Machine setters and inspection rooms need to compare heights and follow long slide movements without stacking gauge blocks or moving a short gauge several times. They want a plunger dial indicator: the work pushes the spindle in, and the hands show how far. It needs no power or cable. It hangs on a height stand or is bolted to a fixture, in dust and oil mist but away from coolant jets. Parts are slid under the contact, which drags it sideways. Users set zero anywhere round the scale and lock it with their fingers.

The maker is an instrument firm. It turns, mills, grinds, cuts gears, heat-treats, presses and assembles. It buys castings, mouldings, sintered parts, sheet work, springs, printing, plating and catalogue parts.

| Need | Target or limit |
|---|---|
| Volume | 3,000 a year |
| Range | 100 mm, at least 1 mm to spare |
| Reading | 0.01 mm, clockwise as the spindle goes in |
| Error over the range | 0.06 mm at most |
| Hundredths scale, at the pointer's tip | 1.8 mm a division at least |
| Millimetre scale, at the pointer's tip | 1.1 mm a division at least |
| Measuring force, spindle down | 4 N at most |
| Side drag on the contact | 2 N |
| Hand load against either end of travel | 100 N |
| Zero lock | tightened by hand with 0.25 Nm, free within one turn |
| Width | 100 mm at most |
| Length, spindle out | 420 mm at most |
| Mass | 450 g at most |
| Stem | 8 h6, 50 mm clear at least |
| Rear lug | 6.5 mm cross hole, 20 mm behind the spindle |
| Contact | M2.5 thread, 5 mm long |
| Cost to make | €120, with tooling spread over three years |

## Design

## What 100 mm in hundredths asks for

The long hand must turn once a millimetre, so 100 times in the range. A second hand counts whole millimetres. At 1.8 mm a division the long hand's tip needs a circle of at least 57 mm. I take a 34 mm hand, which gives 2.14 mm, under an 85 mm bezel.

Three loads matter: 100 N by hand against the stops, 2 N of side drag, and a spindle that is let go and snaps back. In the last, the long hand is the largest single share of the moving mass. Its inertia, 0.0039 kg·mm², times (2π per mm)² acts as 0.15 kg at the spindle. It is therefore 0.2 mm aluminium.

## The main choices

| Question | Taken | Weighed | Why it loses |
|---|---|---|---|
| Return spring | Coil on the spindle's axis, in a tube above the case | Coil beside the spindle, in the case | Its end must move 102 mm, more than the 100 mm width limit |
| First gearing | Module 0.3 rack, 29 teeth, then 41:15 | 16 teeth of module 0.2 on the rack | 16 × 0.2π = 10.053 mm a turn: 0.53 mm wrong in 100 |
| Millimetre count | Short hand on the same centre | Small sub-dial | Even in a 100 mm case its hand's tip runs on about 32 mm: 1.0 mm a division |
| Backlash spring | On the counter, one turn in the range | One stage earlier | It would have to bear ten turns |
| Case | Aluminium, about 71 g | Brass, about 220 g | The gauge would weigh about 0.55 kg |

A special rack cutter of 0.625 mm pitch would give exactly 10 mm a turn with 16 teeth. The cost aim decides against it: a stock module 0.3 cutter and one more gear pair do the job.

## From rack to hands

The rack gear turns once in 29 × 0.3π = 27.332 mm. Through 41:15 the intermediate pinion turns once in 9.9995 mm, which is 0.005 mm of error over the range. Its 100-tooth wheel drives the 10-tooth centre pinion and the long hand. Two more 10:100 stages bring the counter to one turn in 100 mm.

A bronze hairspring on the counter winds tighter as the spindle goes in. Its torque runs back through all five meshes, so the teeth stay on one flank in both directions.

The arbors run in seven jewels; only the centre arbor's front end runs in the counter's pipe. The three beside the rack take 1.5 mm pivots, because a blow arrives there first. The main plate's bearing seats are reamed in one set-up, within a 0.04 mm zone.

## Guiding a thin spindle

The 5 mm spindle runs in two bronze bearings whose middles are 115 mm apart. Play is 0.015 to 0.031 mm, tighter than a usual running fit: side play moves the reading by its tan 20°, so 0.031 mm is already 0.011 mm. A guide pin in a keyway keeps the rack facing its gear.

## Both ends of the stroke

The spring is 0.3 mm wire, 4.8 mm mean diameter, 56 coils, so 0.013 N/mm. From 171 mm free it works between 128 and 26 mm, giving 0.56 to 1.9 N. The hairspring and the spindle's weight add an estimated 0.5 to 0.7 N.

Polyurethane buffers end the travel. At rest a washer on the spindle's top lands on the upper guide, and the top screw runs on into the first buffer. At full stroke the screw's head meets the second, on the tube's cap. The keyway's end backs it up 2 mm later.

## Zero, lock and crystal

The bezel carries the outer dial and turns on the case. Its inner lip is trapped behind the main plate. A greased O-ring, squeezed 5 %, gives drag and wipes off dust.

A screw bearing straight on the bezel would mark it. Instead the clamp screw pulls a cupped shoe down on the case and on the bezel's skirt. A second O-ring, between the crystal's bevel and a groove, holds crystal, ring and dial, and can be picked out for service.

## Pieces, materials and processes

At 3,000 a year only two shapes pay for a mould. Most of the rest is turned, or cut by laser.

| Pieces | Material | Process and what it asks |
|---|---|---|
| Case, bezel, dial ring, guard tube, cap | Aluminium 6061 | Turned from tube or bar, anodised; bores in one chucking |
| Lug back | Zinc | Die-cast; draft, eye cored by a slide |
| Crystal | Acrylic | Injection moulded; even wall |
| Stem | Stainless 420 | Turned, hardened, ground |
| Spindle | Stainless 420 | From hardened bar; ground, rack cut last, no heat after |
| Stem bush, upper guide, counter pipe and its collar | Phosphor bronze | Turned, reamed |
| Main plate; two bridges | Brass; aluminium | Laser-cut; fitted holes reamed |
| Four pinions | Tool steel O1 | Hobbed, hardened, pivots ground; room for the hob to run out |
| Drive wheel; three large wheels | 42CrMo4; brass | Turned, hobbed |
| Pillars, hand hubs, spring sleeve | Brass | Turned; sleeve cut from tube |
| Top screw, guide pin | 42CrMo4 | Turned, slotted; thread reliefs |
| Contact point; washers, shoe, pipe bush | Stainless 304; 303 | Turned |
| Clamp screw | Brass, nickelled | Turned, knurled |
| Dials, hands | Aluminium 5052 | Laser-cut, painted; ticks engraved |
| Return spring; hairspring | Spring steel; phosphor bronze | Coiled; formed from flat wire |
| Buffers | Polyurethane | Cut from tube |

Bought: jewels, a 3 mm contact ball, two O-rings, four dowel pins and fifteen screws.

## Putting it together

1. Press bush into stem and grind the stem to 8 h6, then press stem and upper guide into the case. Lap both bearings in line.
2. Fit the O-ring and bezel.
3. Build the movement on the bench, wind the hairspring and peg the train.
4. Lower the movement in; it traps the bezel.
5. Slide the spindle up from below and pull the peg as the rack meets its gear. Fit the guide pin, shift the plate to set the mesh, and tighten.
6. Fit top screw, sleeve, spring and capped tube.
7. Fit dials, ring, hands, crystal and its O-ring.
8. Fit back and clamp, then calibrate.

## Check against the brief

| Target | Verdict |
|---|---|
| Volume | The processes suit 3,000 a year; the hours for fitting by hand must still be worked out |
| Range | Met: 102 mm of travel |
| Reading | Met: 100 divisions a turn, clockwise |
| Error | To be tested; estimated 0.05 mm |
| Scales | Met: 2.14 and 1.26 mm a division at the tips |
| Measuring force | To be tested; estimated 3.2 N with friction at full stroke |
| Side drag | To be tested: the bush carries 4 N, and play alone can shift the reading 0.011 mm |
| 100 N on the stops | To be tested: buffers, guide pin, and the press fits of cap, upper guide and stem; the top screw's neck sees 57 MPa |
| Zero lock | Half a turn lifts the screw 0.25 mm; grip to be tested |
| Width | Met: 85 mm; 89 mm measured through the knob |
| Length | Met: 365 mm |
| Mass | Met: about 400 g, summed over the pieces |
| Stem, lug, contact | Met: 58 mm clear, 6.5 mm hole at 20 mm, 6.5 mm of thread. Not yet 8 h6: the pressed-in bush swells the stem's end by about 0.012 mm, so it must be ground after pressing |
| Cost | Not costed; served by stock cutters, two moulds and laser-cut sheet. Quotes and shop hours must be summed before release |

Trade-offs, and what they leave open:
- A sharp blow in mid-stroke reaches the gears uncushioned. The tooth load must be worked out, and the rack gear's drive cushioned if it is too high.
- The stem's press seat is only 5.75 mm deep, so its collar must take bending: the bush's 4 N, 61.5 mm away, makes 0.25 Nm, to be tried on a pressed joint.
- The top screw's thread has 0.35 mm of spindle wall under the keyway; the 100 N test must include it.
- The gauge doesn't keep out water. Dust and oil mist are to be tested: spindle and back have no seal, and need a wiper and a gasket if any gets in.
- Hairspring and gear meshes are fitted by hand, and the bezel comes off only after the movement.

design.py (build123d, millimetres) builds the pieces and their assembly, and ends with product, the parts list, where each made piece names the folder of its shop programs. Its other words: bodies: what moves as one, the first standing still; joins: how the copies of a body hold; joints: a tree, each at 0 in the pose drawn; after: joints that move first; holds_by: the pair that keeps a setting, or hand, or load; stops: copies that meet at the end of a range; couples: gears, screws, belts and cables; springs: their two ends; order: each copy with the way it comes from, and how far; show: about six seconds of the product at work; stands: false if it is held, hung or bolted down; mounted: what a wall, door or bench holds; comes_out: pulls right out; yearly: how many are made in a year; spec: the ratings, loads, sizes and flows of such a product; tolerances: datums, sizes and fits that matter, by piece. Part 1 of 2:

FILE: design.py
"""Long-stroke dial indicator, 0-100 mm by 0.01 mm."""
from math import acos, cos, degrees, pi, radians, sin, sqrt, tan

from build123d import *


def polar(r, angle):
    return r * cos(radians(angle)), r * sin(radians(angle))


def bolt_circle(r, count, start):
    return [polar(r, start + 360 * i / count) for i in range(count)]


def tip_d(teeth):
    count, shift = teeth
    return MODULE * (count + 2 + 2 * shift)


def steps(start, *ends):
    """A stepped shaft as (diameter, from, to), from its start and each step's diameter and end."""
    return [(d, a, b) for (d, b), a in zip(ends, [start] + [end for _, end in ends])]


# Heights are measured from the hands' axis, levels from the spindle's axis toward the viewer.
TRAVEL, LENGTH_DOWN, LENGTH_UP = 102, 215, 150
PLAY, LAPPED, SHAKE = 0.04, 0.015, 0.1  # running fits, the spindle's fits, end play
TIGHT, FIRM, STRONG, HEAVY = 0.02, 0.03, 0.04, 0.05  # press fits: small ground seats, turned seats, the stem, the thin guard tube
EDGE, FINE_EDGE, LEAD_IN = 0.3, 0.15, 0.5  # chamfers
M2, M2_5, M3 = 2, 2.5, 3
PITCH = {M2: 0.4, M2_5: 0.45, M3: 0.5}
M2_CLEAR, M2_SINK, M2_5_CLEAR, M2_5_SINK = 2.4, 4.5, 2.9, 5.6

# Spindle and contact point. The spindle is of bar that is bought hardened and tempered; it is ground, and its rack is cut last.
BORE, SPINDLE_BOTTOM, SPINDLE_TOP = 5, -208, 19.2  # top
SPINDLE_D = BORE - LAPPED
END_THREAD_L, END_HOLE_L = 6.5, 8  # standard contact socket: M2.5, 6 deep at least
TOP_THREAD_L, TOP_HOLE_L = 5.5, 7
DOWEL_D, DOWEL_L = 2, 4  # pins for the hairspring
DOWEL_HOLE = DOWEL_D - TIGHT
BALL_D, POINT_GRIP, POINT_L, NOSE_D = 3, 3, 5.8, 3.8
POINT_SHANK, POINT_NECK_D, NECK_L = 4.5, 1.9, 1  # standard contact thread: M2.5, 5 long at most
SOCKET_L = POINT_L + BALL_D - LENGTH_DOWN - SPINDLE_BOTTOM

# Stem, guides and guard tube
STEM_D, STEM_BOTTOM = 8, -103.5  # standard clamping stem, 8 h6
COLLAR_D, COLLAR_L, FLARE_R = 11, 5, 3
FLARE_L = sqrt(FLARE_R**2 - (FLARE_R - (COLLAR_D - STEM_D) / 2) ** 2)
STEM_SPIGOT, STEM_BORE, BUSH_D, BUSH_L = 6, 5.5, 6.5, 8
SEAT, SEAT_D = 38, 13  # height and size of the case's two spot faces
GUIDE_D, GUIDE_L, FLANGE_D, FLANGE_T, GUIDE_NECK_D = 12, 6.5, 12.8, 1, 9.2
GUIDE_TOP, GUIDE_BOTTOM, TAIL_D = 9, -25.8, 11
FLATS, FLATS_L, FLATS_R, FLATS_AT = 10, 9, 1.5, -13
TUBE_D, TUBE_BORE = 11.5, 9.5
TUBE_THREAD, TUBE_PITCH, TUBE_THREAD_L, CAP_D, CAP_L = 10, 0.5, 10, 9.7, 2
STEM_L, TUBE_L, WELL_FLOOR = -SEAT - STEM_BOTTOM, LENGTH_UP - SEAT - FLANGE_T, SPINDLE_TOP - SEAT

# Guide pin. It is screwed into the upper guide, and lets the spindle twist 0.5 degrees each way: 0.005 on the dial.
# Its relief lies in a washer, the same piece as the spring seat, so that the thread holds in nearly all of the guide's wall.
KEY_AT, KEY_TIP, KEY_SEAT, KEY_SPOT_D, KEYWAY_W, KEYWAY_FLOOR = 15.2, 1.5, 5.2, 6, 1.8, 1.35
FLANK_PLACE = 0.015  # each flank of the keyway, plus or minus
HEAD_D, HEAD_L, HEAD_SLOT, RELIEF_L = 4.2, 1.5, (1, 0.7), 0.9  # heads and thread reliefs of guide pin and top screw
SPRING_SEAT_D, SPRING_SEAT_HOLE, SPRING_SEAT_T = 5.6, 2.6, 0.8
KEY_HEAD = KEY_SEAT + SPRING_SEAT_T
GUIDE_PIN = steps(KEY_TIP - KEY_HEAD, (KEYWAY_W - PLAY, BORE / 2 + SHAKE - KEY_HEAD), (M2_5, -RELIEF_L), (POINT_NECK_D, 0), (HEAD_D, HEAD_L))

# Return spring. It stands on the spindle's top in a greased sleeve, and pushes 0.55 N at rest and 1.9 N at full stroke,
# where it is still 8 mm longer than solid.
SPRING_D, SPRING_WIRE, SPRING_COILS, SPRING_FREE = 5.1, 0.3, 56, 171
SLEEVE_D, SLEEVE_BORE = 6.5, 5.8
SPRING_BOTTOM, SPRING_TOP, WELL_D = SPINDLE_TOP + SPRING_SEAT_T, LENGTH_UP - CAP_L, SLEEVE_D + SHAKE
SPRING_L, SLEEVE_L = SPRING_TOP - SPRING_BOTTOM, SPRING_TOP - SPINDLE_TOP - 0.3

# Buffers of polyurethane tube, 85 Shore A, end the stroke both ways. At rest the spring seat lands on the guide and the
# top screw runs on into the first; at full stroke its head meets the second, on the cap. Spindle and train act as 0.35 kg,
# and air drag on the long hand holds a snap-back to about 0.3 m/s: 16 mJ, which a buffer stops in 1 mm with 33 N.
# As in plain gauges, the rack drives the train directly: a sharp blow on the point in mid-stroke is not cushioned.
BUFFER_D, BUFFER_BORE, BUFFER_L, BUFFER_SQUEEZE, OVERRUN = 4, 2.5, 6, 0.2, 2
TOP_SHANK, TOP_NECK_D, NIPPLE_L = 4.5, 1.5, 2.5
SHOULDER_L, KEYWAY_END = SPRING_SEAT_T + BUFFER_L - BUFFER_SQUEEZE, KEY_AT - TRAVEL - OVERRUN
TOP_SCREW = steps(-TOP_SHANK, (M2, -RELIEF_L), (TOP_NECK_D, 0), (BUFFER_BORE, SHOULDER_L), (HEAD_D, SHOULDER_L + HEAD_L))
UPPER_STOP = SPINDLE_TOP + SHOULDER_L + HEAD_L + TRAVEL
STUD_END = UPPER_STOP + BUFFER_L - SPRING_TOP
CAP_STEPS = steps(STUD_END - NIPPLE_L, (BUFFER_BORE + SHAKE, STUD_END), (HEAD_D, 0), (CAP_D + HEAVY, CAP_L))

# Gear train. The rack gear turns once in 27.332 mm of stroke, and the long hand 27.333 times as fast:
# one turn a millimetre. Two more stages of 10/100 lead from the long hand to the short one.
MODULE, PRESSURE, BACKLASH = 0.3, 20, 0.015  # backlash: off each tooth
RACK_GEAR, DRIVE_WHEEL, INTER_PINION = (29, 0), (41, -0.2), (15, 0.2)  # teeth and shift
WHEEL, PINION = (100, -0.4), (10, 0.4)
TRAIN_ANGLE, RACK_FLAT, RACK_GAPS, RACK_GEAR_W = 30, 2.3, 128, 4
WHEEL_T, WEB_T, WHEEL_HUB_D, WHEEL_BORE, DRIVE_T, DRIVE_BORE = 1.5, 0.5, 5, 2.2, 2.5, 3
CROSSINGS, CROSSING_D, CROSSING_R = 5, 9, 8.8
PIVOT, JEWEL_D, JEWEL_L, ARBOR_D, SHAFT_D, ARBOR_COLLAR_D = 1, 3, 1.5, 2, 3, 5
LARGE_PIVOT, LARGE_JEWEL_D, LARGE_ARBOR_D = 1.5, 4, 2.5  # next to the rack, where a blow is hardest
RACK_PITCH, RACK_LINE = pi * MODULE, RACK_FLAT - MODULE
CENTRES, DRIVE_CENTRES = MODULE * (WHEEL[0] + PINION[0]) / 2, MODULE * (DRIVE_WHEEL[0] + INTER_PINION[0]) / 2
INTER_AT, TAKE_UP_AT = polar(CENTRES, TRAIN_ANGLE), polar(-CENTRES, TRAIN_ANGLE)
RACK_X = RACK_LINE + MODULE * RACK_GEAR[0] / 2
DRIVE_ANGLE = degrees(acos((INTER_AT[0] - RACK_X) / DRIVE_CENTRES))
RACK_AT = (RACK_X, INTER_AT[1] - polar(DRIVE_CENTRES, DRIVE_ANGLE)[1])
RACK_FIRST = RACK_AT[1] + 14.5 * RACK_PITCH  # the top gap, in the spindle's end, so that the rack slides into mesh from below
RACK_LAST = RACK_FIRST - (RACK_GAPS - 1) * RACK_PITCH
FLAT_TOP, FLAT_BOTTOM = RACK_FIRST + 1, RACK_LAST - 1

# Plates of the movement. The main plate shifts 0.2 under its screws to set the rack's mesh,
# and the jewels are pushed in their holes to set the arbors' end play.
PLATE_T, PLATE_D, BRIDGE_T, BRIDGE_RIM, INTER_PASS = 2, 75.8, 1.5, 3.5, 6
RIVET_D = 3.8  # the pillars' countersunk rivet heads
PILLAR_D, PILLAR_L, REAR_PILLAR_L, SPIGOT_D, SPIGOT_L, PILLAR_THREAD_L, PILLAR_HOLE_L = 5, 5, 9.5, 3, 1.3, 5, 6
PILLARS, REAR_PILLARS = [(25, -10), (10.5, 26.3), (-24, 8), (-4, -25)], [(12, -3.5), (14, 16.5)]
PLATE_WINDOWS, BRIDGE_NOTCH = (24, [(-8, 17), (10, -16)]), (8, 8)  # the notch clears the upper guide
HOLDING_HOLE = (2, [(INTER_AT[0] + 3, INTER_AT[1] - 8)])  # a peg through it and a crossing holds the wound train
DIAL_SCREWS = bolt_circle(26.5, 2, TRAIN_ANGLE)
BRIDGE_LEVEL = 4
REAR_FACE = BRIDGE_LEVEL - REAR_PILLAR_L
REAR_LEVEL = REAR_FACE - BRIDGE_T
TRAIN_LEVEL = BRIDGE_LEVEL + BRIDGE_T
PLATE_LEVEL = TRAIN_LEVEL + PILLAR_L
DRIVE_LEVEL, WHEEL_LEVEL = REAR_FACE + 0.3, TRAIN_LEVEL + 0.3
DRIVE_FRONT, WHEEL_FRONT = DRIVE_LEVEL + DRIVE_T, WHEEL_LEVEL + WHEEL_T
PIPE_LEVEL = WHEEL_LEVEL + WEB_T + 0.4
BOSS_LEVEL = PIPE_LEVEL + WHEEL_T

# Counter pipe. It runs in a bush of its own, and its bore is relieved, so that it doesn't lean on the centre arbor.
PIPE_D, PIPE_BORE, PIPE_RELIEF, PIPE_TIP_D, BOSS_D, SLIT_W, SLIT_FLOOR = 3, 1.5, 1.9, 2.3, 7, 0.4, 1.9
PIPE_BUSH_D, PIPE_BUSH_NOSE, PIPE_BUSH_L, PIPE_COLLAR_BORE, PIPE_COLLAR_L = 5, 4, 3.2, 2.6, 1.3
PIPE_COLLAR_LEVEL = PLATE_LEVEL + PIPE_BUSH_L + SHAKE / 2
PIPE_COLLAR_FRONT = PIPE_COLLAR_LEVEL + PIPE_COLLAR_L

# Hairspring. It winds tighter as the spindle goes in, keeps all five meshes on one flank, and adds 0.2 to 0.4 N
# to the measuring force. Its tail hooks round one pin and bears on a second, so that it can't swing.
HAIR_T, HAIR_W, HAIR_R, HAIR_STEP, HAIR_HALVES = 0.3, 1.2, 4.4, 0.5, 21
HAIR_KNEE, HAIR_TAIL, HAIR_HOOK, HAIR_PRELOAD, STUD_SPAN = 1, 13, 190, 360, 5
HAIR_LEVEL, HAIR_ROOT = (BOSS_LEVEL + PLATE_LEVEL) / 2, SLIT_FLOOR + 0.1
HAIR_RADII = [HAIR_R + HAIR_STEP * i for i in range(HAIR_HALVES)]
HOOK_R = (DOWEL_D + HAIR_T) / 2
STUDS = [tuple(Vector(side - HAIR_RADII[-1], HAIR_KNEE - HAIR_TAIL + along).rotate(Axis.Z, TRAIN_ANGLE))[:2]
         for side, along in ((-HOOK_R, 0), (HOOK_R, STUD_SPAN))]

# Case and back
CASE_D, CASE_BORE, CASE_BACK, REGISTER = 78, 64.5, -9, 74.5
REGISTER_D = REGISTER - 3 * PLAY
# The greased O-ring under the bezel only wipes off dust and gives a drag of 0.1 to 0.2 Nm, so it is squeezed by just 5 %.
SEAL_CORD, SEAL_SQUEEZE, SEAL_GROOVE, SEAL_LEVEL = 1, 0.05, 1.4, 8.7
SEAL_D = REGISTER - 2 * (SEAL_CORD - SEAL_SQUEEZE)
PLATE_SCREWS, BACK_SCREWS = bolt_circle(34.3, 3, 0), bolt_circle(35.3, 4, 45)
CASE_THREAD_L, CASE_HOLE_L = 5.5, 7
BACK_T, RIB_D, RIB_W, RIB_H = 2, CASE_BORE - 0.3, 1.5, 1
EYE_D, EYE_LEVEL, EYE_R, EYE_T, EYE_SLOPE, EYE_DRAFT = 6.5, -20, 7.5, 5, 35, 1.5  # standard back lug, 6.5 eye
EYE_HEIGHT = CASE_BACK - EYE_LEVEL

# Dials, hands and bezel
DIVISIONS, TICK_W, TICK_DEPTH = 100, 0.25, 0.3
INNER_DIAL_D, INNER_DIAL_T, INNER_DIAL_HOLE = 60, 2, 4.5
INNER_SCALE_R, INNER_TICKS = 21.6, (2.3, 3.1)  # plain ticks, and every fifth
OUTER_DIAL_D, OUTER_DIAL_T, OUTER_DIAL_HOLE = 78.2, 0.8, 45.5
OUTER_SCALE_R, OUTER_TICKS = 35.7, (5.2, 6.2)
INNER_DIAL_LEVEL = PLATE_LEVEL + PLATE_T
OUTER_DIAL_LEVEL = INNER_DIAL_LEVEL + INNER_DIAL_T + 0.3
RING_D, RING_BORE, RING_MOUTH, RING_H, RING_LAND, RING_GAP, RING_GAP_ANGLE = 78.3, 71.4, 76, 2.7, 0.3, 0.4, 3.5
RING_LEVEL = OUTER_DIAL_LEVEL + OUTER_DIAL_T
CRYSTAL_D, CRYSTAL_T, CRYSTAL_BEVEL, CRYSTAL_DOME = 78.2, 2, 1.5, 1.2
CRYSTAL_LEVEL = RING_LEVEL + RING_H
# The crystal's O-ring is squeezed 14 % between its 45 degree bevel and the groove's front corner, and clamps ring and dial.
GASKET_D, GASKET_CORD, GASKET_SQUEEZE, GROOVE_W = 77, 1.5, 0.1, 1.8  # squeeze: at each face
GASKET_LEVEL = CRYSTAL_LEVEL + 1.25
GROOVE_D, GROOVE_FRONT = GASKET_D + 2 * (GASKET_CORD - GASKET_SQUEEZE), GASKET_LEVEL + GASKET_CORD / 2 - GASKET_SQUEEZE
BEZEL_D, BEZEL_BORE, BEZEL_FACE_D, BEZEL_SLOPE = 85, 78.4, 79.4, 1.8
BEZEL_BACK, BEZEL_L, SKIRT_D, SKIRT_L, RECESS_D = 7, 14.1, CASE_D, 2, 76.6
LIP_L, LEDGE, GROOVE_AT = (level - BEZEL_BACK for level in (PLATE_LEVEL - SHAKE, OUTER_DIAL_LEVEL, GROOVE_FRONT - GROOVE_W))
DIAL_PIN_D, DIAL_PIN_HOLE, DIAL_PIN_AT, DIAL_NOTCH = 1, 0.99, LEDGE + 0.25, 1.1  # a pin through the bezel's wall keys the outer dial
HAND_EYE, HAND_ROOT, HAND_TIP = 4.4, 1.3, 0.3
LONG_T, SHORT_T = 0.2, 0.3  # the long hand is thin, as it makes most of the train's inertia
LONG_HAND, SHORT_HAND, REST_ANGLE = 34, 20, 56
LONG_KNEE, LONG_DIP, LONG_KNEE_R = 21, 5, 0.5  # beyond the short hand, the long one is bent toward the dial, clear of the crystal
# The hubs wedge on tapers of 1:20, so a push of 20 to 40 N sets their grip; they can be pulled off and set again.
# The long hand then slips at about 17 Nmm, seven times what a snap-back asks of it.
TAPER, TAPER_GRIP, HUB_L, HAND_FRONT, HUB_LIP, HAND_PLAY = 1 / 20, 0.001, 1.4, 1.2, 0.8, 0.2
# Each hub: bore at its small end, spigot, flange, and the flange's length
LONG_HUB, SHORT_HUB = (PIVOT, 2, 3.2, HAND_FRONT - LONG_T), (PIPE_TIP_D, 3.2, 4.2, HAND_FRONT - SHORT_T)
SHORT_HUB_LEVEL = PIPE_COLLAR_FRONT + 0.25
PIPE_END = SHORT_HUB_LEVEL + HUB_L
LONG_HUB_LEVEL = PIPE_END + 0.3
RELIEF_END = PIPE_COLLAR_LEVEL - 0.3

# Bezel clamp
CLAMP_ANGLE, KNOB_D, KNOB_L, KNURLS, KNURL_DEPTH = 45, 7.5, 4.2, 30, 0.25
CLAMP_LEVEL, CLAMP_SHANK, CLAMP_NECK_D = 3, 8, 2.3
SHOE_D, SHOE_T, SHOE_RECESS_D, SHOE_RIM, SHOE_HOLE = 11, 3, 8.5, 0.6, 3.1
SHOE_PIN_D, SHOE_PIN_L, SHOE_PIN_AT, SHOE_PIN_DEPTH = 1.5, 5, 3.2, 3  # a pin in the case keeps the shoe from turning
SHOE_PIN_SEAT, SHOE_PIN_HOLE = SHOE_PIN_D - TIGHT, SHOE_PIN_D + SHAKE

# Reamed holes of the three plates: diameter and places. Those of the main plate set the wheels' centres, and are cut in one set-up.
PLATE_FITS, SEAT_POSITION = [(PIPE_BUSH_D, [(0, 0)]), (JEWEL_D, [INTER_AT, TAKE_UP_AT]), (SPIGOT_D, PILLARS)], 0.04
BRIDGE_FITS = [(JEWEL_D, [(0, 0), TAKE_UP_AT]), (LARGE_JEWEL_D, [RACK_AT]), (SPIGOT_D, PILLARS)]
PINION_BRIDGE_FITS = [(LARGE_JEWEL_D, [RACK_AT, INTER_AT]), (SPIGOT_D, REAR_PILLARS)]

# Arbors from back to front: diameter, from level, to level. The teeth are cut on the largest step
PIVOT_D, LARGE_PIVOT_D, FLOAT = PIVOT - 0.03, LARGE_PIVOT - 0.03, SHAKE / 2
RACK_ARBOR = steps(REAR_LEVEL, (LARGE_PIVOT_D, REAR_FACE + FLOAT), (LARGE_ARBOR_D, DRIVE_LEVEL), (DRIVE_BORE + TIGHT, DRIVE_FRONT),
                   (ARBOR_COLLAR_D, -RACK_GEAR_W / 2), (tip_d(RACK_GEAR), RACK_GEAR_W / 2), (LARGE_ARBOR_D, BRIDGE_LEVEL - FLOAT),
                   (LARGE_PIVOT_D, TRAIN_LEVEL))
INTER_ARBOR = steps(REAR_LEVEL, (LARGE_PIVOT_D, REAR_FACE + FLOAT), (LARGE_ARBOR_D, DRIVE_LEVEL - SHAKE), (tip_d(INTER_PINION), DRIVE_FRONT + SHAKE),
                    (SHAFT_D, WHEEL_LEVEL), (WHEEL_BORE + TIGHT, WHEEL_FRONT), (ARBOR_D, PLATE_LEVEL - FLOAT), (PIVOT_D, PLATE_LEVEL + JEWEL_L))
CENTRE_ARBOR = steps(BRIDGE_LEVEL, (PIVOT_D, TRAIN_LEVEL + FLOAT), (ARBOR_D, WHEEL_LEVEL - SHAKE), (tip_d(PINION), PIPE_LEVEL - 2 * SHAKE),
                     (PIPE_BORE - PLAY, PIPE_END))
TAKE_UP_ARBOR = steps(BRIDGE_LEVEL, (PIVOT_D, TRAIN_LEVEL + FLOAT), (ARBOR_D, WHEEL_LEVEL), (WHEEL_BORE + TIGHT, WHEEL_FRONT),
                      (tip_d(PINION), BOSS_LEVEL + 2 * SHAKE), (ARBOR_D, PLATE_LEVEL - FLOAT), (PIVOT_D, PLATE_LEVEL + JEWEL_L))
PIPE_STEPS = steps(PIPE_LEVEL, (PIPE_D + FIRM, BOSS_LEVEL), (BOSS_D, PLATE_LEVEL - FLOAT), (PIPE_D - PLAY, PIPE_COLLAR_LEVEL),
                   (PIPE_COLLAR_BORE + FIRM, PIPE_COLLAR_FRONT))
CENTRE_TIP = (PIVOT + TAPER_GRIP, PIPE_END, LONG_HUB_LEVEL + HUB_L)
PIPE_TIP = (PIPE_TIP_D + TAPER_GRIP, PIPE_COLLAR_FRONT, PIPE_END)


def rod(d, z0, z1, mode=Mode.ADD):
    """A cylinder on the z axis of the part that is being built."""
    with Locations((0, 0, (z0 + z1) / 2)):
        Cylinder(d / 2, abs(z1 - z0), mode=mode)


def bore(d, z0, z1):
    rod(d, z0, z1, Mode.SUBTRACT)


def taper(d, z0, z1, mode=Mode.ADD):
    """A hand's taper, whose small end is at z1."""
    with Locations((0, 0, (z0 + z1) / 2)):
        Cone((d + (z1 - z0) * TAPER) / 2, d / 2, z1 - z0, mode=mode)


def rim(part, d, z):
    """The circular edge of that diameter at that height."""
    circles = part.edges().filter_by(GeomType.CIRCLE)
    return [e for e in circles if abs(e.radius - d / 2) < 1e-3 and abs(e.arc_center.Z - z) < 1e-3]


def holes(sizes):
    for d, places in sizes:
        with Locations(*places):
            Hole(d / 2)


def rivet_holes(thickness, places):
    with Locations((0, 0, thickness)), Locations(*places):
        CounterSinkHole(SPIGOT_D / 2, RIVET_D / 2, thickness, 90)


def tapped(d, mouth, thread, depth, places=((0, 0),)):
    """Blind tapped holes; negative lengths go down from the mouth."""
    with Locations(*places):
        bore(d, mouth, mouth + thread)
        bore(d - PITCH[d], mouth, mouth + depth)


def gear(teeth):
    """Involute outline with a tooth on +x."""
    count, shift = teeth
    pitch = MODULE * count / 2
    base, tip = pitch * cos(radians(PRESSURE)), tip_d(teeth) / 2
    root = tip - 2.25 * MODULE
    thickness = MODULE * (pi / 2 + 2 * shift * tan(radians(PRESSURE))) - BACKLASH

    def involute(r):
        return tan(acos(base / r)) - acos(base / r)

    start = max(base, root)
    flank = [(r, degrees(thickness / 2 / pitch + involute(pitch) - involute(r))) for r in (start, (start + tip) / 2, tip)]
    foot, step = flank[0][1], 360 / count
    with BuildLine() as tooth:
        for side in (-1, 1):
            ThreePointArc(*[polar(r, side * half) for r, half in flank])
            if root < base:
                Line(polar(root, side * foot), polar(base, side * foot))
        CenterArc((0, 0), tip, -flank[2][1], 2 * flank[2][1])
        CenterArc((0, 0), root, foot, step - 2 * foot)
    return Face(Wire([edge.rotate(Axis.Z, step * i) for i in range(count) for edge in tooth.edges()]))

def make_case():
    with BuildPart() as case:  # origin on the spindle's axis, z toward the viewer
        rod(CASE_D, CASE_BACK, BEZEL_BACK - SHAKE)
        rod(REGISTER_D, BEZEL_BACK - SHAKE, PLATE_LEVEL)  # hard anodised and greased: the bezel turns on it
        chamfer(rim(case, CASE_D, CASE_BACK) + rim(case, REGISTER_D, PLATE_LEVEL), EDGE)
        with BuildSketch(Plane.XZ):  # O-ring groove
            with Locations((SEAL_D / 2, SEAL_LEVEL)):
                Rectangle(2, SEAL_GROOVE, align=(Align.MIN, Align.CENTER))
        revolve(axis=Axis.Z, mode=Mode.SUBTRACT)
        Hole(CASE_BORE / 2)
        top, bottom = Plane(origin=(0, CASE_D / 2, 0), z_dir=(0, 1, 0)), Plane.XZ.offset(CASE_D / 2)
        for side, through in ((top, GUIDE_D), (bottom, STEM_D)):
            with Locations(side):
                CounterBoreHole(through / 2, SEAT_D / 2, CASE_D / 2 - SEAT, 10)
        with Locations(Pos(*polar(CASE_D / 2, CLAMP_ANGLE), CLAMP_LEVEL) * Rot(0, 0, CLAMP_ANGLE) * Rot(0, 90, 0)):
            Hole(M3 / 2, CLAMP_SHANK)
            with Locations((0, SHOE_PIN_AT)):
                Hole(SHOE_PIN_SEAT / 2, SHOE_PIN_DEPTH + 1)
        tapped(M2, PLATE_LEVEL, -CASE_THREAD_L, -CASE_HOLE_L, PLATE_SCREWS)
        tapped(M2_5, CASE_BACK, CASE_THREAD_L, CASE_HOLE_L, BACK_SCREWS)
    return case.part


def make_lug_back():
    y, z = polar(EYE_R, EYE_SLOPE)
    shoulder = EYE_HEIGHT + z
    foot = y + (shoulder - BACK_T) * tan(radians(EYE_SLOPE))
    with BuildPart() as back:  # origin on the face that meets the case, z away from it
        rod(CASE_D, 0, BACK_T)
        chamfer(rim(back, CASE_D, BACK_T), EDGE)
        with BuildSketch(Plane.YZ):
            with BuildLine():
                Polyline((-y, shoulder), (-foot, BACK_T), (foot, BACK_T), (y, shoulder))
                RadiusArc((-y, shoulder), (y, shoulder), EYE_R)
            make_face()
        extrude(amount=EYE_T / 2, both=True)
        draft(back.faces().filter_by(Plane.YZ), Plane.XY.offset(BACK_T), EYE_DRAFT)
        fillet(back.faces().filter_by(Plane.XY).sort_by(Axis.Z)[-1].inner_wires()[0].edges(), 1)
        with BuildSketch():  # locating rib
            Circle(RIB_D / 2)
            Circle(RIB_D / 2 - RIB_W, mode=Mode.SUBTRACT)
        extrude(amount=-RIB_H)
        with Locations((0, 0, BACK_T)), Locations(*BACK_SCREWS):
            CounterSinkHole(M2_5_CLEAR / 2, M2_5_SINK / 2, BACK_T, 90)
        with Locations(Pos(0, 0, EYE_HEIGHT) * Rot(0, 90, 0)):
            Hole(EYE_D / 2, EYE_T)
    return back.part


def make_bezel():
    with BuildPart() as bezel:
        rod(SKIRT_D, 0, SKIRT_L)
        rod(BEZEL_D, SKIRT_L, BEZEL_L)
        chamfer(rim(bezel, BEZEL_D, BEZEL_L), (BEZEL_D - BEZEL_FACE_D) / 2, BEZEL_SLOPE, reference=bezel.faces().sort_by(Axis.Z)[-1])
        bore(REGISTER, 0, LIP_L)  # this lip is trapped behind the main plate
        bore(RECESS_D, LIP_L, LEDGE)
        bore(BEZEL_BORE, LEDGE, BEZEL_L)
        bore(GROOVE_D, GROOVE_AT, GROOVE_AT + GROOVE_W)
        chamfer(rim(bezel, REGISTER, 0) + rim(bezel, BEZEL_BORE, BEZEL_L) + rim(bezel, BEZEL_D, SKIRT_L), EDGE)
        with Locations(Pos(0, -BEZEL_D / 2, DIAL_PIN_AT) * Rot(90, 0, 0)):
            Hole(DIAL_PIN_HOLE / 2, (BEZEL_D - REGISTER) / 2)
    return bezel.part


def make_crystal():
    r, inner = CRYSTAL_D / 2, CRYSTAL_D / 2 - CRYSTAL_BEVEL
    with BuildPart() as crystal:  # it comes out once its O-ring is picked from the groove
        with BuildSketch(Plane.XZ):
            with BuildLine():
                Polyline((inner, 0), (r, 0), (r, CRYSTAL_T - CRYSTAL_BEVEL), (inner, CRYSTAL_T))
                for z in (0, CRYSTAL_T):
                    TangentArc((0, z + CRYSTAL_DOME), (inner, z), tangent=(1, 0))
                Line((0, CRYSTAL_DOME), (0, CRYSTAL_T + CRYSTAL_DOME))
            make_face()
        revolve(axis=Axis.Z)
    return crystal.part


def make_dial_ring():
    with BuildPart() as ring:  # split spacer between outer dial and crystal
        with BuildSketch(Plane.XZ):
            Polygon((RING_BORE / 2, 0), (RING_D / 2, 0), (RING_D / 2, RING_H), (RING_MOUTH / 2, RING_H),
                    (RING_BORE / 2, RING_LAND), align=None)
        revolve(axis=Axis.Z)
        with Locations((0, BEZEL_BORE / 2, 0)):
            Box(RING_GAP, 10, 10, mode=Mode.SUBTRACT)
    return ring.part


def scale_marks(r, lengths):
    with BuildSketch() as marks:
        for count, length in zip((DIVISIONS, DIVISIONS // 5), lengths):
            with PolarLocations(r - length / 2, count):
                SlotCenterToCenter(length, TICK_W)
    return marks.sketch


def make_outer_dial():
    with BuildPart() as dial:
        rod(OUTER_DIAL_D, 0, OUTER_DIAL_T)
        Hole(OUTER_DIAL_HOLE / 2)
        with Locations((0, -OUTER_DIAL_D / 2)):
            Box(DIAL_PIN_D + SHAKE, 2 * DIAL_NOTCH, 2 * OUTER_DIAL_T, mode=Mode.SUBTRACT)
        with BuildSketch(Plane.XY.offset(OUTER_DIAL_T)):
            add(scale_marks(OUTER_SCALE_R, OUTER_TICKS))
        extrude(amount=-TICK_DEPTH, mode=Mode.SUBTRACT)
    return dial.part


def make_inner_dial():
    with BuildPart() as dial:
        rod(INNER_DIAL_D, 0, INNER_DIAL_T)
        Hole(INNER_DIAL_HOLE / 2)
        with Locations((0, 0, INNER_DIAL_T)), Locations(*DIAL_SCREWS):
            CounterSinkHole(M2_CLEAR / 2, M2_SINK / 2, INNER_DIAL_T, 90)
        with BuildSketch(Plane.XY.offset(INNER_DIAL_T)):
            Circle(INNER_SCALE_R + TICK_W / 2)
            Circle(INNER_SCALE_R - TICK_W / 2, mode=Mode.SUBTRACT)
            add(scale_marks(INNER_SCALE_R, INNER_TICKS))
        extrude(amount=-TICK_DEPTH, mode=Mode.SUBTRACT)
    return dial.part


def hand(length, thickness, hole):
    with BuildPart() as blade:
        with BuildSketch():
            Circle(HAND_EYE / 2)
            Polygon((HAND_ROOT / 2, 0), (HAND_TIP / 2, length), (-HAND_TIP / 2, length), (-HAND_ROOT / 2, 0), align=None)
            Circle(hole / 2, mode=Mode.SUBTRACT)
        extrude(amount=thickness)
    return blade.part


def make_long_hand():
    run = LONG_HAND - LONG_KNEE + 1
    drop = run * tan(radians(LONG_DIP))
    with BuildPart() as blade:
        with Locations((0, 0, -drop)):
            add(hand(LONG_HAND, drop + LONG_T, LONG_HUB[1] + HAND_PLAY))
        with BuildSketch(Plane.YZ):
            with BuildLine():
                FilletPolyline((-HAND_EYE, 0), (LONG_KNEE, 0), (LONG_KNEE + run, -drop), radius=LONG_KNEE_R)
                offset(amount=LONG_T, side=Side.LEFT)
            make_face()
        extrude(amount=HAND_EYE, both=True, mode=Mode.INTERSECT)
    return blade.part


def make_short_hand():
    return hand(SHORT_HAND, SHORT_T, SHORT_HUB[1] + HAND_PLAY)


def hub(hole, spigot, flange, seat):
    with BuildPart() as collet:  # the lip is staked over the hand on a taper pin, which sizes the bore
        rod(flange, 0, seat)
        rod(spigot, 0, HUB_L)
        rod(spigot + HUB_LIP, HAND_FRONT, HUB_L)
        taper(hole, 0, HUB_L, Mode.SUBTRACT)
    return collet.part


def make_long_hub():
    return hub(*LONG_HUB)


def make_short_hub():
    return hub(*SHORT_HUB)


def make_clamp_screw():
    with BuildPart() as screw:
        rod(KNOB_D, 0, KNOB_L)
        rod(CLAMP_NECK_D, -NECK_L, 0)
        rod(M3, -CLAMP_SHANK, -NECK_L)
        chamfer(rim(screw, KNOB_D, KNOB_L) + rim(screw, M3, -CLAMP_SHANK), EDGE)
        with BuildSketch():  # straight knurl
            with PolarLocations(KNOB_D / 2, KNURLS):
                RegularPolygon(KNURL_DEPTH, 4)
        extrude(amount=KNOB_L, mode=Mode.SUBTRACT)
    return screw.part


def make_clamp_shoe():
    with BuildPart() as shoe:  # a cup, whose rim stands on the case and on the bezel's skirt
        rod(SHOE_D, 0, SHOE_T)
        bore(SHOE_RECESS_D, 0, SHOE_RIM)
        holes([(SHOE_HOLE, [(0, 0)]), (SHOE_PIN_HOLE, [(0, SHOE_PIN_AT)])])
    return shoe.part


def make_guard_tube():
    with BuildPart() as tube:
        rod(TUBE_D, 0, TUBE_L)
        Hole(TUBE_BORE / 2)
        bore(TUBE_THREAD, 0, TUBE_THREAD_L)
        bore(CAP_D, TUBE_L - CAP_L, TUBE_L)
        chamfer(rim(tube, TUBE_D, TUBE_L), EDGE)
    return tube.part


def make_tube_cap():
    with BuildPart() as cap:  # its stud centres the spring and carries a buffer
        for step in CAP_STEPS:
            rod(*step)
        chamfer(rim(cap, CAP_D + HEAVY, 0), EDGE)
    return cap.part


def make_stem():
    blend = (STEM_D / 2, STEM_L - COLLAR_L - FLARE_L), (COLLAR_D / 2, STEM_L - COLLAR_L)
    with BuildPart() as stem:
        with BuildSketch(Plane.XZ):
            with BuildLine():
                Polyline(blend[1], (COLLAR_D / 2, STEM_L), (0, STEM_L), (0, 0), (STEM_D / 2, 0), blend[0])
                RadiusArc(*blend, FLARE_R)
            make_face()
        revolve(axis=Axis.Z)
        rod(STEM_D + STRONG, STEM_L, STEM_L + STEM_SPIGOT)  # pressed in until the collar stands on the case's spot face
        chamfer(rim(stem, STEM_D, 0) + rim(stem, STEM_D + STRONG, STEM_L + STEM_SPIGOT), EDGE)
        Hole(STEM_BORE / 2)
        bore(BUSH_D, 0, BUSH_L)
    return stem.part


def make_stem_bush():
    with BuildPart() as bush:  # the bore is drawn as it is once pressed in
        rod(BUSH_D + FIRM, 0, BUSH_L)
        chamfer(rim(bush, BUSH_D + FIRM, BUSH_L), EDGE)
        Hole(BORE / 2)
    return bush.part


def make_upper_guide():
    with BuildPart() as guide:  # origin under the flange
        rod(TAIL_D, GUIDE_BOTTOM, -GUIDE_L)
        rod(GUIDE_D + FIRM, -GUIDE_L, 0)
        rod(FLANGE_D, 0, FLANGE_T)
        rod(GUIDE_NECK_D, FLANGE_T, FLANGE_T + NECK_L)
        rod(TUBE_THREAD, FLANGE_T + NECK_L, GUIDE_TOP)
        Hole(BORE / 2)
        bore(WELL_D, WELL_FLOOR, GUIDE_TOP)  # the spring seat lands on this floor
        chamfer(rim(guide, TUBE_THREAD, GUIDE_TOP) + rim(guide, TAIL_D, GUIDE_BOTTOM), EDGE)
        chamfer(rim(guide, GUIDE_D + FIRM, -GUIDE_L) + rim(guide, BORE, GUIDE_BOTTOM), FINE_EDGE)
        chamfer(rim(guide, WELL_D, GUIDE_TOP), LEAD_IN)
        with Locations(Pos(0, TAIL_D / 2, KEY_AT - SEAT) * Rot(-90, 0, 0)):  # for the guide pin
            CounterBoreHole(M2_5 / 2, KEY_SPOT_D / 2, TAIL_D / 2 - KEY_SEAT, TAIL_D / 2)
        # These flats hold it square while it is pressed in, and take a spanner to true the rack to its gear
        with BuildSketch(Plane.XZ):
            with Locations((0, FLATS_AT)), GridLocations(FLATS + TAIL_D, 0, 2, 1):
                RectangleRounded(TAIL_D, FLATS_L, FLATS_R)
        extrude(amount=TAIL_D, both=True, mode=Mode.SUBTRACT)
    return guide.part


def make_spindle():
    half, slope = RACK_PITCH / 4 + BACKLASH / 2, tan(radians(PRESSURE))
    gap = ((-1, 1), (1.25, 1), (1.25, -1), (-1, -1))  # depth under the pitch line in modules, and side
    teeth = [(RACK_LINE - depth * MODULE, RACK_FIRST - i * RACK_PITCH + side * (half - depth * MODULE * slope))
             for i in range(RACK_GAPS) for depth, side in gap]
    with BuildPart() as spindle:  # origin on the hands' axis, at rest
        rod(SPINDLE_D, SPINDLE_BOTTOM, SPINDLE_TOP)
        chamfer(spindle.edges().filter_by(GeomType.CIRCLE), FINE_EDGE)
        tapped(M2_5, SPINDLE_BOTTOM, END_THREAD_L, END_HOLE_L)
        tapped(M2, SPINDLE_TOP, -TOP_THREAD_L, -TOP_HOLE_L)
        with BuildSketch(Plane.XZ.offset(-KEYWAY_FLOOR)):  # keyway, open at the top; its lower end backs up the buffer
            SlotArc(Edge.make_line((0, KEYWAY_END), (0, SPINDLE_TOP)), KEYWAY_W)
        extrude(amount=-BORE, mode=Mode.SUBTRACT)
        rack = Face(Wire.make_polygon([(BORE, FLAT_TOP), (RACK_FLAT, FLAT_TOP), *teeth, (RACK_FLAT, FLAT_BOTTOM), (BORE, FLAT_BOTTOM)]))
        extrude(Plane.XZ.offset(-BORE) * rack, 2 * BORE, dir=(0, -1, 0), mode=Mode.SUBTRACT)
    return spindle.part


def make_contact_point():
    with BuildPart() as point:  # the grip's knurl, and the rim that is rolled over the ball, are not drawn
        with BuildSketch(Plane.XZ):
            Polygon((0, 0), (0, -POINT_L), (NOSE_D / 2, -POINT_L), (BORE / 2, -POINT_GRIP), (BORE / 2, 0), align=None)
        revolve(axis=Axis.Z)
        rod(POINT_NECK_D, 0, NECK_L)
        rod(M2_5, NECK_L, POINT_SHANK)
        chamfer(rim(point, M2_5, POINT_SHANK), EDGE)
        bore(BALL_D, -POINT_L, SOCKET_L - POINT_L)
    return point.part


def ferrule(d, hole, length):
    with BuildPart() as ring:
        rod(d, 0, length)
        Hole(hole / 2)
    return ring.part


def make_spring_seat():
    return ferrule(SPRING_SEAT_D, SPRING_SEAT_HOLE, SPRING_SEAT_T)


def make_spring_sleeve():
    return ferrule(SLEEVE_D, SLEEVE_BORE, SLEEVE_L)


def make_return_spring():
    return ferrule(SPRING_D, SPRING_D - 2 * SPRING_WIRE, SPRING_L)


def make_buffer():
    return ferrule(BUFFER_D, BUFFER_BORE, BUFFER_L)


def slotted_screw(shank):
    with BuildPart() as screw:  # origin at the shoulder that is tightened
        for step in shank:
            rod(*step)
        chamfer(rim(screw, *shank[0][:2]), FINE_EDGE)
        with Locations((0, 0, shank[-1][2])):
            Box(2 * HEAD_D, *HEAD_SLOT, align=(Align.CENTER, Align.CENTER, Align.MAX), mode=Mode.SUBTRACT)
    return screw.part


def make_top_screw():
    return slotted_screw(TOP_SCREW)


def make_guide_pin():
    return slotted_screw(GUIDE_PIN)


def make_main_plate():
    with BuildPart() as plate:
        rod(PLATE_D, 0, PLATE_T)
        holes(PLATE_FITS + [PLATE_WINDOWS, (DOWEL_HOLE, STUDS), (M2, DIAL_SCREWS), (M2_CLEAR, PLATE_SCREWS)])
        rivet_holes(PLATE_T, PILLARS)
    return plate.part


def bridge(corners, sizes, rivets=()):
    with BuildPart() as plate:
        with BuildSketch():
            Polygon(*corners, align=None)
            offset(amount=BRIDGE_RIM)
        extrude(amount=BRIDGE_T)
        holes(sizes)
        if rivets:
            rivet_holes(BRIDGE_T, rivets)
    return plate.part


def make_bridge():
    corners = [*PILLARS[:2], BRIDGE_NOTCH, *PILLARS[2:]]
    return bridge(corners, BRIDGE_FITS + [(INTER_PASS, [INTER_AT]), HOLDING_HOLE], REAR_PILLARS)


def make_pinion_bridge():
    return bridge([REAR_PILLARS[0], INTER_AT, REAR_PILLARS[1], RACK_AT], PINION_BRIDGE_FITS)


def pillar(length, sheet):
    with BuildPart() as post:  # the upper spigot is riveted into a plate, the lower one locates a bridge
        rod(PILLAR_D, 0, length)
        rod(SPIGOT_D, length, length + sheet)
        with Locations((0, 0, length + sheet)):
            Cone(SPIGOT_D / 2, RIVET_D / 2, (RIVET_D - SPIGOT_D) / 2, align=(Align.CENTER, Align.CENTER, Align.MAX))
        rod(SPIGOT_D - TIGHT, -SPIGOT_L, 0)
        tapped(M2, -SPIGOT_L, PILLAR_THREAD_L, PILLAR_HOLE_L)
    return post.part


def make_pillar():
    return pillar(PILLAR_L, PLATE_T)


def make_rear_pillar():
    return pillar(REAR_PILLAR_L, BRIDGE_T)

def pinion(shaft, teeth, tip=None):
    _, back, front = max(shaft)
    with BuildPart() as arbor:  # origin at the spindle's level
        for step in sorted(shaft)[:-1]:
            rod(*step)
        chamfer(rim(arbor, *shaft[0][:2]), EDGE)  # the pivots are pointed, to find their jewels
        if tip:
            taper(*tip)
        else:
            chamfer(rim(arbor, shaft[-1][0], shaft[-1][2]), EDGE)
        with BuildSketch(Plane.XY.offset(back)):
            add(gear(teeth))
        extrude(amount=front - back)
    return arbor.part


def make_rack_gear():
    return pinion(RACK_ARBOR, RACK_GEAR)


def make_intermediate_pinion():
    return pinion(INTER_ARBOR, INTER_PINION)


def make_centre_pinion():
    return pinion(CENTRE_ARBOR, PINION, CENTRE_TIP)


def make_take_up_pinion():
    return pinion(TAKE_UP_ARBOR, PINION)


def make_drive_wheel():
    with BuildPart() as disc:
        extrude(gear(DRIVE_WHEEL), DRIVE_T, dir=(0, 0, 1))
        Hole(DRIVE_BORE / 2)
    return disc.part


def wheel(hole):
    with BuildPart() as disc:  # thin and crossed out, to keep the train light
        with BuildSketch():
            add(gear(WHEEL))
            with PolarLocations(CROSSING_R, CROSSINGS):
                Circle(CROSSING_D / 2, mode=Mode.SUBTRACT)
        extrude(amount=WEB_T)
        rod(WHEEL_HUB_D, 0, WHEEL_T)
        Hole(hole / 2)
    return disc.part


def make_wheel():
    return wheel(WHEEL_BORE)


def make_counter_wheel():
    return wheel(PIPE_D)


def make_counter_pipe():
    with BuildPart() as pipe:  # origin at the spindle's level
        for step in PIPE_STEPS:
            rod(*step)
        taper(*PIPE_TIP)
        bore(PIPE_RELIEF, PIPE_LEVEL, RELIEF_END)
        bore(PIPE_BORE, PIPE_LEVEL, PIPE_END)  # front bearing of the centre arbor
        with Locations((SLIT_FLOOR, 0, PIPE_LEVEL)):  # slit for the hairspring
            Box(BOSS_D, SLIT_W, PILLAR_L, align=(Align.MIN, Align.CENTER, Align.MIN), mode=Mode.SUBTRACT)
    return pipe.part


def make_pipe_bush():
    with BuildPart() as bush:  # the nose stands in the inner dial
        rod(PIPE_BUSH_D + FIRM, 0, PLATE_T)
        rod(PIPE_BUSH_NOSE, PLATE_T, PIPE_BUSH_L)
        chamfer(rim(bush, PIPE_BUSH_D + FIRM, PLATE_T), FINE_EDGE)
        Hole(PIPE_D / 2)
    return bush.part


def make_pipe_collar():
    return ferrule(PIPE_BUSH_NOSE, PIPE_COLLAR_BORE, PIPE_COLLAR_L)  # sets the pipe's end play, and bears the push on its hand


def make_hairspring():
    with BuildPart() as spring:  # an even spiral, formed as half circles
        with BuildLine() as spiral:
            wire = Line((HAIR_ROOT, 0), (HAIR_R - HAIR_KNEE, 0))
            for r, angle in [(HAIR_KNEE, 90)] + [(r, 180) for r in HAIR_RADII]:
                wire = JernArc(wire @ 1, wire % 1, r, angle)
            wire = Line(wire @ 1, wire @ 1 + (wire % 1) * HAIR_TAIL)
            JernArc(wire @ 1, wire % 1, HOOK_R, -HAIR_HOOK)
        with BuildSketch(Plane.YZ.offset(HAIR_ROOT)):
            Rectangle(HAIR_T, HAIR_W)
        sweep(path=spiral.wire())
    return spring.part


def make_jewel(d, pivot):
    return ferrule(d + TIGHT, pivot, JEWEL_L)


def make_ball():
    with BuildPart() as ball:
        Sphere(BALL_D / 2)
    return ball.part


def make_o_ring(d, cord):
    with BuildPart() as ring:
        Torus((d + cord) / 2, cord / 2)
    return ring.part


def make_dowel(d, length):
    with BuildPart() as dowel:
        rod(d, 0, length)
        chamfer(dowel.edges().filter_by(GeomType.CIRCLE), d / 10)
    return dowel.part


def make_pan_screw(d, length, head):
    with BuildPart() as screw:
        rod(2 * d, 0, head)
        fillet(rim(screw, 2 * d, head), head / 2)
        rod(d, -length, 0)
        with Locations((0, 0, head)):
            for turn in (0, 90):
                Box(d, d / 4, head, rotation=(0, 0, turn), mode=Mode.SUBTRACT)
    return screw.part


def make_sunk_screw(d, length):
    with BuildPart() as screw:
        Cone(d / 2, 1.12 * d, 0.62 * d, align=(Align.CENTER, Align.CENTER, Align.MAX))
        rod(d, -length, 0)
        with BuildSketch():
            RegularPolygon(0.3 * d, 6, major_radius=False)
        extrude(amount=-0.4 * d, mode=Mode.SUBTRACT)
    return screw.part


AXIS = Pos(0, 0, LENGTH_DOWN)  # pieces along the spindle
FACE = AXIS * Rot(90, 0, 0)  # pieces parallel to the dial: x right, y up, z toward the viewer
FLIP = Rot(0, 180, 0)
CLAMP = FACE * Rot(0, 0, CLAMP_ANGLE) * Pos(SKIRT_D / 2, 0, CLAMP_LEVEL) * Rot(0, 90, 0)


def face(level, at=(0, 0), turn=0):
    return FACE * Pos(*at, level) * Rot(0, 0, turn)


if __name__ == "__main__":
    front_pillar, rear_pillar, train_wheel, buffer = make_pillar(), make_rear_pillar(), make_wheel(), make_buffer()
    jewel, large_jewel = make_jewel(JEWEL_D, PIVOT), make_jewel(LARGE_JEWEL_D, LARGE_PIVOT)
    dowel, in_mesh = make_dowel(DOWEL_D, DOWEL_L), TRAIN_ANGLE + 180 / WHEEL[0]
    bridge_screw, plate_screw = make_pan_screw(M2, 4, 1.6), make_pan_screw(M2, 6, 1.6)
    dial_screw, back_screw = make_sunk_screw(M2, 4), make_sunk_screw(M2_5, 6)
    assembly = Compound(children=[
        FACE * make_case(),  # Case-1
        face(CASE_BACK) * FLIP * make_lug_back(),  # Lug back-1
        *[face(CASE_BACK - BACK_T, at) * FLIP * back_screw for at in BACK_SCREWS],  # Back screw
        AXIS * Pos(0, 0, STEM_BOTTOM) * make_stem(),  # Stem-1
        AXIS * Pos(0, 0, STEM_BOTTOM) * make_stem_bush(),  # Stem bush-1
        AXIS * Pos(0, 0, SEAT) * make_upper_guide(),  # Upper guide-1
        AXIS * Pos(0, 0, SEAT + FLANGE_T) * make_guard_tube(),  # Guard tube-1
        AXIS * Pos(0, 0, SPRING_TOP) * make_tube_cap(),  # Tube cap-1
        AXIS * make_spindle(),  # Spindle-1
        AXIS * Pos(0, 0, SPINDLE_BOTTOM) * make_contact_point(),  # Contact point-1
        Pos(0, 0, BALL_D / 2) * make_ball(),  # Contact ball-1
        AXIS * Pos(0, 0, SPINDLE_TOP) * make_spring_seat(),  # Spring seat-1
        *[AXIS * Pos(0, 0, height) * buffer for height in (SPRING_BOTTOM - BUFFER_SQUEEZE / 2, UPPER_STOP)],  # Buffer
        AXIS * Pos(0, 0, SPINDLE_TOP) * make_top_screw(),  # Top screw-1
        AXIS * Pos(0, 0, SPINDLE_TOP) * make_spring_sleeve(),  # Spring sleeve-1
        AXIS * Pos(0, 0, SPRING_BOTTOM) * make_return_spring(),  # Return spring-1
        face(-KEY_HEAD, (0, KEY_AT)) * FLIP * make_guide_pin(),  # Guide pin-1
        face(-KEY_HEAD, (0, KEY_AT)) * make_spring_seat(),  # Guide washer-1
        face(PLATE_LEVEL) * make_main_plate(),  # Main plate-1
        *[face(INNER_DIAL_LEVEL, at) * plate_screw for at in PLATE_SCREWS],  # Plate screw
        face(BRIDGE_LEVEL) * make_bridge(),  # Bridge-1
        face(REAR_LEVEL) * make_pinion_bridge(),  # Pinion bridge-1
        *[face(TRAIN_LEVEL, at) * front_pillar for at in PILLARS],  # Pillar
        *[face(REAR_FACE, at) * rear_pillar for at in REAR_PILLARS],  # Rear pillar
        *[face(BRIDGE_LEVEL, at) * FLIP * bridge_screw for at in PILLARS],  # Bridge screw
        *[face(REAR_LEVEL, at) * FLIP * bridge_screw for at in REAR_PILLARS],  # Bridge screw
        *[face(PLATE_LEVEL, at) * jewel for at in (INTER_AT, TAKE_UP_AT)],  # Jewel
        *[face(BRIDGE_LEVEL, at) * jewel for at in ((0, 0), TAKE_UP_AT)],  # Jewel
        face(BRIDGE_LEVEL, RACK_AT) * large_jewel,  # Large jewel-1
        *[face(REAR_LEVEL, at) * large_jewel for at in (RACK_AT, INTER_AT)],  # Large jewel
        face(PLATE_LEVEL) * make_pipe_bush(),  # Pipe bush-1
        *[face(INNER_DIAL_LEVEL - DOWEL_L, at) * dowel for at in STUDS],  # Hairspring stud
        face(0, RACK_AT) * make_rack_gear(),  # Rack gear-1
        face(DRIVE_LEVEL, RACK_AT, DRIVE_ANGLE) * make_drive_wheel(),  # Drive wheel-1
        face(0, INTER_AT, DRIVE_ANGLE) * make_intermediate_pinion(),  # Intermediate pinion-1
        face(WHEEL_LEVEL, INTER_AT, in_mesh) * train_wheel,  # Wheel-1
        face(0, turn=TRAIN_ANGLE) * make_centre_pinion(),  # Centre pinion-1
        face(WHEEL_LEVEL, TAKE_UP_AT, in_mesh) * train_wheel,  # Wheel-2
        face(0, TAKE_UP_AT, TRAIN_ANGLE) * make_take_up_pinion(),  # Take-up pinion-1
        face(BOSS_LEVEL, turn=in_mesh) * FLIP * make_counter_wheel(),  # Counter wheel-1
        face(0, turn=TRAIN_ANGLE) * make_counter_pipe(),  # Counter pipe-1
        face(PIPE_COLLAR_LEVEL) * make_pipe_collar(),  # Pipe collar-1
        face(HAIR_LEVEL, turn=TRAIN_ANGLE) * make_hairspring(),  # Hairspring-1
        face(INNER_DIAL_LEVEL) * make_inner_dial(),  # Inner dial-1
        *[face(INNER_DIAL_LEVEL + INNER_DIAL_T, at) * dial_screw for at in DIAL_SCREWS],  # Dial screw
        face(SHORT_HUB_LEVEL) * make_short_hub(),  # Short hub-1
        face(SHORT_HUB_LEVEL + HAND_FRONT - SHORT_T, turn=REST_ANGLE / DIVISIONS) * make_short_hand(),  # Short hand-1
        face(LONG_HUB_LEVEL) * make_long_hub(),  # Long hub-1
        face(LONG_HUB_LEVEL + HAND_FRONT - LONG_T, turn=REST_ANGLE) * make_long_hand(),  # Long hand-1
        face(SEAL_LEVEL) * make_o_ring(SEAL_D, SEAL_CORD),  # Bezel seal-1
        face(BEZEL_BACK) * make_bezel(),  # Bezel-1
        face(BEZEL_BACK + DIAL_PIN_AT, (0, -RECESS_D / 2)) * Rot(90, 0, 0) * make_dowel(DIAL_PIN_D, DOWEL_L),  # Dial pin-1
        face(OUTER_DIAL_LEVEL) * make_outer_dial(),  # Outer dial-1
        face(RING_LEVEL, turn=-RING_GAP_ANGLE) * make_dial_ring(),  # Dial ring-1
        face(GASKET_LEVEL) * make_o_ring(GASKET_D, GASKET_CORD),  # Crystal seal-1
        face(CRYSTAL_LEVEL) * make_crystal(),  # Crystal-1
        CLAMP * Pos(0, SHOE_PIN_AT, -SHOE_PIN_DEPTH) * make_dowel(SHOE_PIN_D, SHOE_PIN_L),  # Shoe pin-1
        CLAMP * make_clamp_shoe(),  # Clamp shoe-1
        CLAMP * Pos(0, 0, SHOE_T) * make_clamp_screw(),  # Clamp screw-1
    ])


def spot(level, at=(0, 0)):
    return list(face(level, at).position)


def made(name, material, finish, **more):
    return {name: {"folder": name.lower().replace(" ", "_").replace("-", "_"), "material": material, "finish": finish, **more}}


def thread(male, d, start, end):
    ends = [[0, 0, at] if isinstance(at, (int, float)) else at for at in (start, end)]
    return {"male": male, "d": d, "pitch": PITCH.get(d, TUBE_PITCH), "from": ends[0], "to": ends[1]}


def copies(name, first, last):
    return [f"{name}-{i}" for i in range(first, last + 1)]


def put(names, way, travel):
    return {"put": [names] if isinstance(names, str) else names, "from": way, "travel": travel}


UP, DOWN, FRONT, BEHIND = [0, 0, 1], [0, 0, -1], [0, -1, 0], [0, 1, 0]
OUTWARD = [cos(radians(CLAMP_ANGLE)), 0, sin(radians(CLAMP_ANGLE))]
RATIO = PINION[0] / WHEEL[0]
IN_PLATE = [*copies("Jewel", 1, 2), *copies("Hairspring stud", 1, 2), "Pipe bush-1"]
IN_BRIDGE, IN_PINION_BRIDGE = [*copies("Jewel", 3, 4), "Large jewel-1"], copies("Large jewel", 2, 3)
ON_PLATE, ON_BRIDGE = copies("Pillar", 1, 4), copies("Rear pillar", 1, 2)
PLATE_SEATS = [{"at": [*at, PLATE_T / 2], "d": d, "size": "H7", "position": SEAT_POSITION} for d, places in PLATE_FITS for at in places]
ALLOY, SHEET, BRASS, BRONZE = "aluminium 6061-T6", "aluminium 5052-H32", "brass C260", "phosphor bronze"

product = {
    "name": "Long-stroke dial indicator",
    "yearly": 3000,
    "pieces": {
        **made("Case", ALLOY, "hard anodised aluminium", threads=[thread(False, M3, *[[*polar(d / 2, CLAMP_ANGLE), CLAMP_LEVEL] for d in (CASE_D, CASE_BORE)])]),
        **made("Lug back", "zinc", "silver paint"),
        **made("Stem", "stainless steel 420", "polished stainless steel"),
        **made("Stem bush", BRONZE, "bronze"),
        **made("Upper guide", BRONZE, "bronze", threads=[thread(True, TUBE_THREAD, GUIDE_TOP, FLANGE_T + NECK_L),
                                                         thread(False, M2_5, *[[0, y, KEY_AT - SEAT] for y in (KEY_SEAT, BORE / 2)])]),
        **made("Guide pin", "alloy steel 42CrMo4", "blackened steel", threads=[thread(True, *GUIDE_PIN[1])]),
        **made("Guard tube", ALLOY, "anodised aluminium", threads=[thread(False, TUBE_THREAD, 0, TUBE_THREAD_L)]),
        **made("Tube cap", ALLOY, "anodised aluminium"),
        **made("Spindle", "stainless steel 420", "stainless steel", threads=[thread(False, M2_5, SPINDLE_BOTTOM, SPINDLE_BOTTOM + END_THREAD_L),
                                                                             thread(False, M2, SPINDLE_TOP, SPINDLE_TOP - TOP_THREAD_L)]),
        **made("Contact point", "stainless steel 304", "stainless steel", threads=[thread(True, M2_5, POINT_SHANK, NECK_L)]),
        **made("Spring seat", "stainless steel 303", "stainless steel"),
        **made("Guide washer", "stainless steel 303", "stainless steel", folder="spring_seat"),
        **made("Buffer", "TPU", "black plastic"),
        **made("Top screw", "alloy steel 42CrMo4", "blackened steel", threads=[thread(True, *TOP_SCREW[0])]),
        **made("Return spring", "spring steel", "steel"),
        **made("Spring sleeve", BRASS, "brass"),
        **made("Main plate", BRASS, "brass"),
        **made("Bridge", ALLOY, "aluminium"),
        **made("Pinion bridge", ALLOY, "aluminium"),
        **made("Pillar", BRASS, "brass", set=True),
        **made("Rear pillar", BRASS, "brass", set=True),
        **made("Rack gear", "tool steel O1", "steel"),
        **made("Intermediate pinion", "tool steel O1", "steel"),
        **made("Centre pinion", "tool steel O1", "steel"),
        **made("Take-up pinion", "tool steel O1", "steel"),
        **made("Drive wheel", "alloy steel 42CrMo4", "steel"),
        **made("Wheel", "brass C360", "brass"),
        **made("Counter wheel", "brass C360", "brass"),
        **made("Counter pipe", BRONZE, "bronze"),
        **made("Pipe bush", "stainless steel 303", "stainless steel"),
        **made("Pipe collar", BRONZE, "bronze"),
        **made("Hairspring", BRONZE, "bronze"),
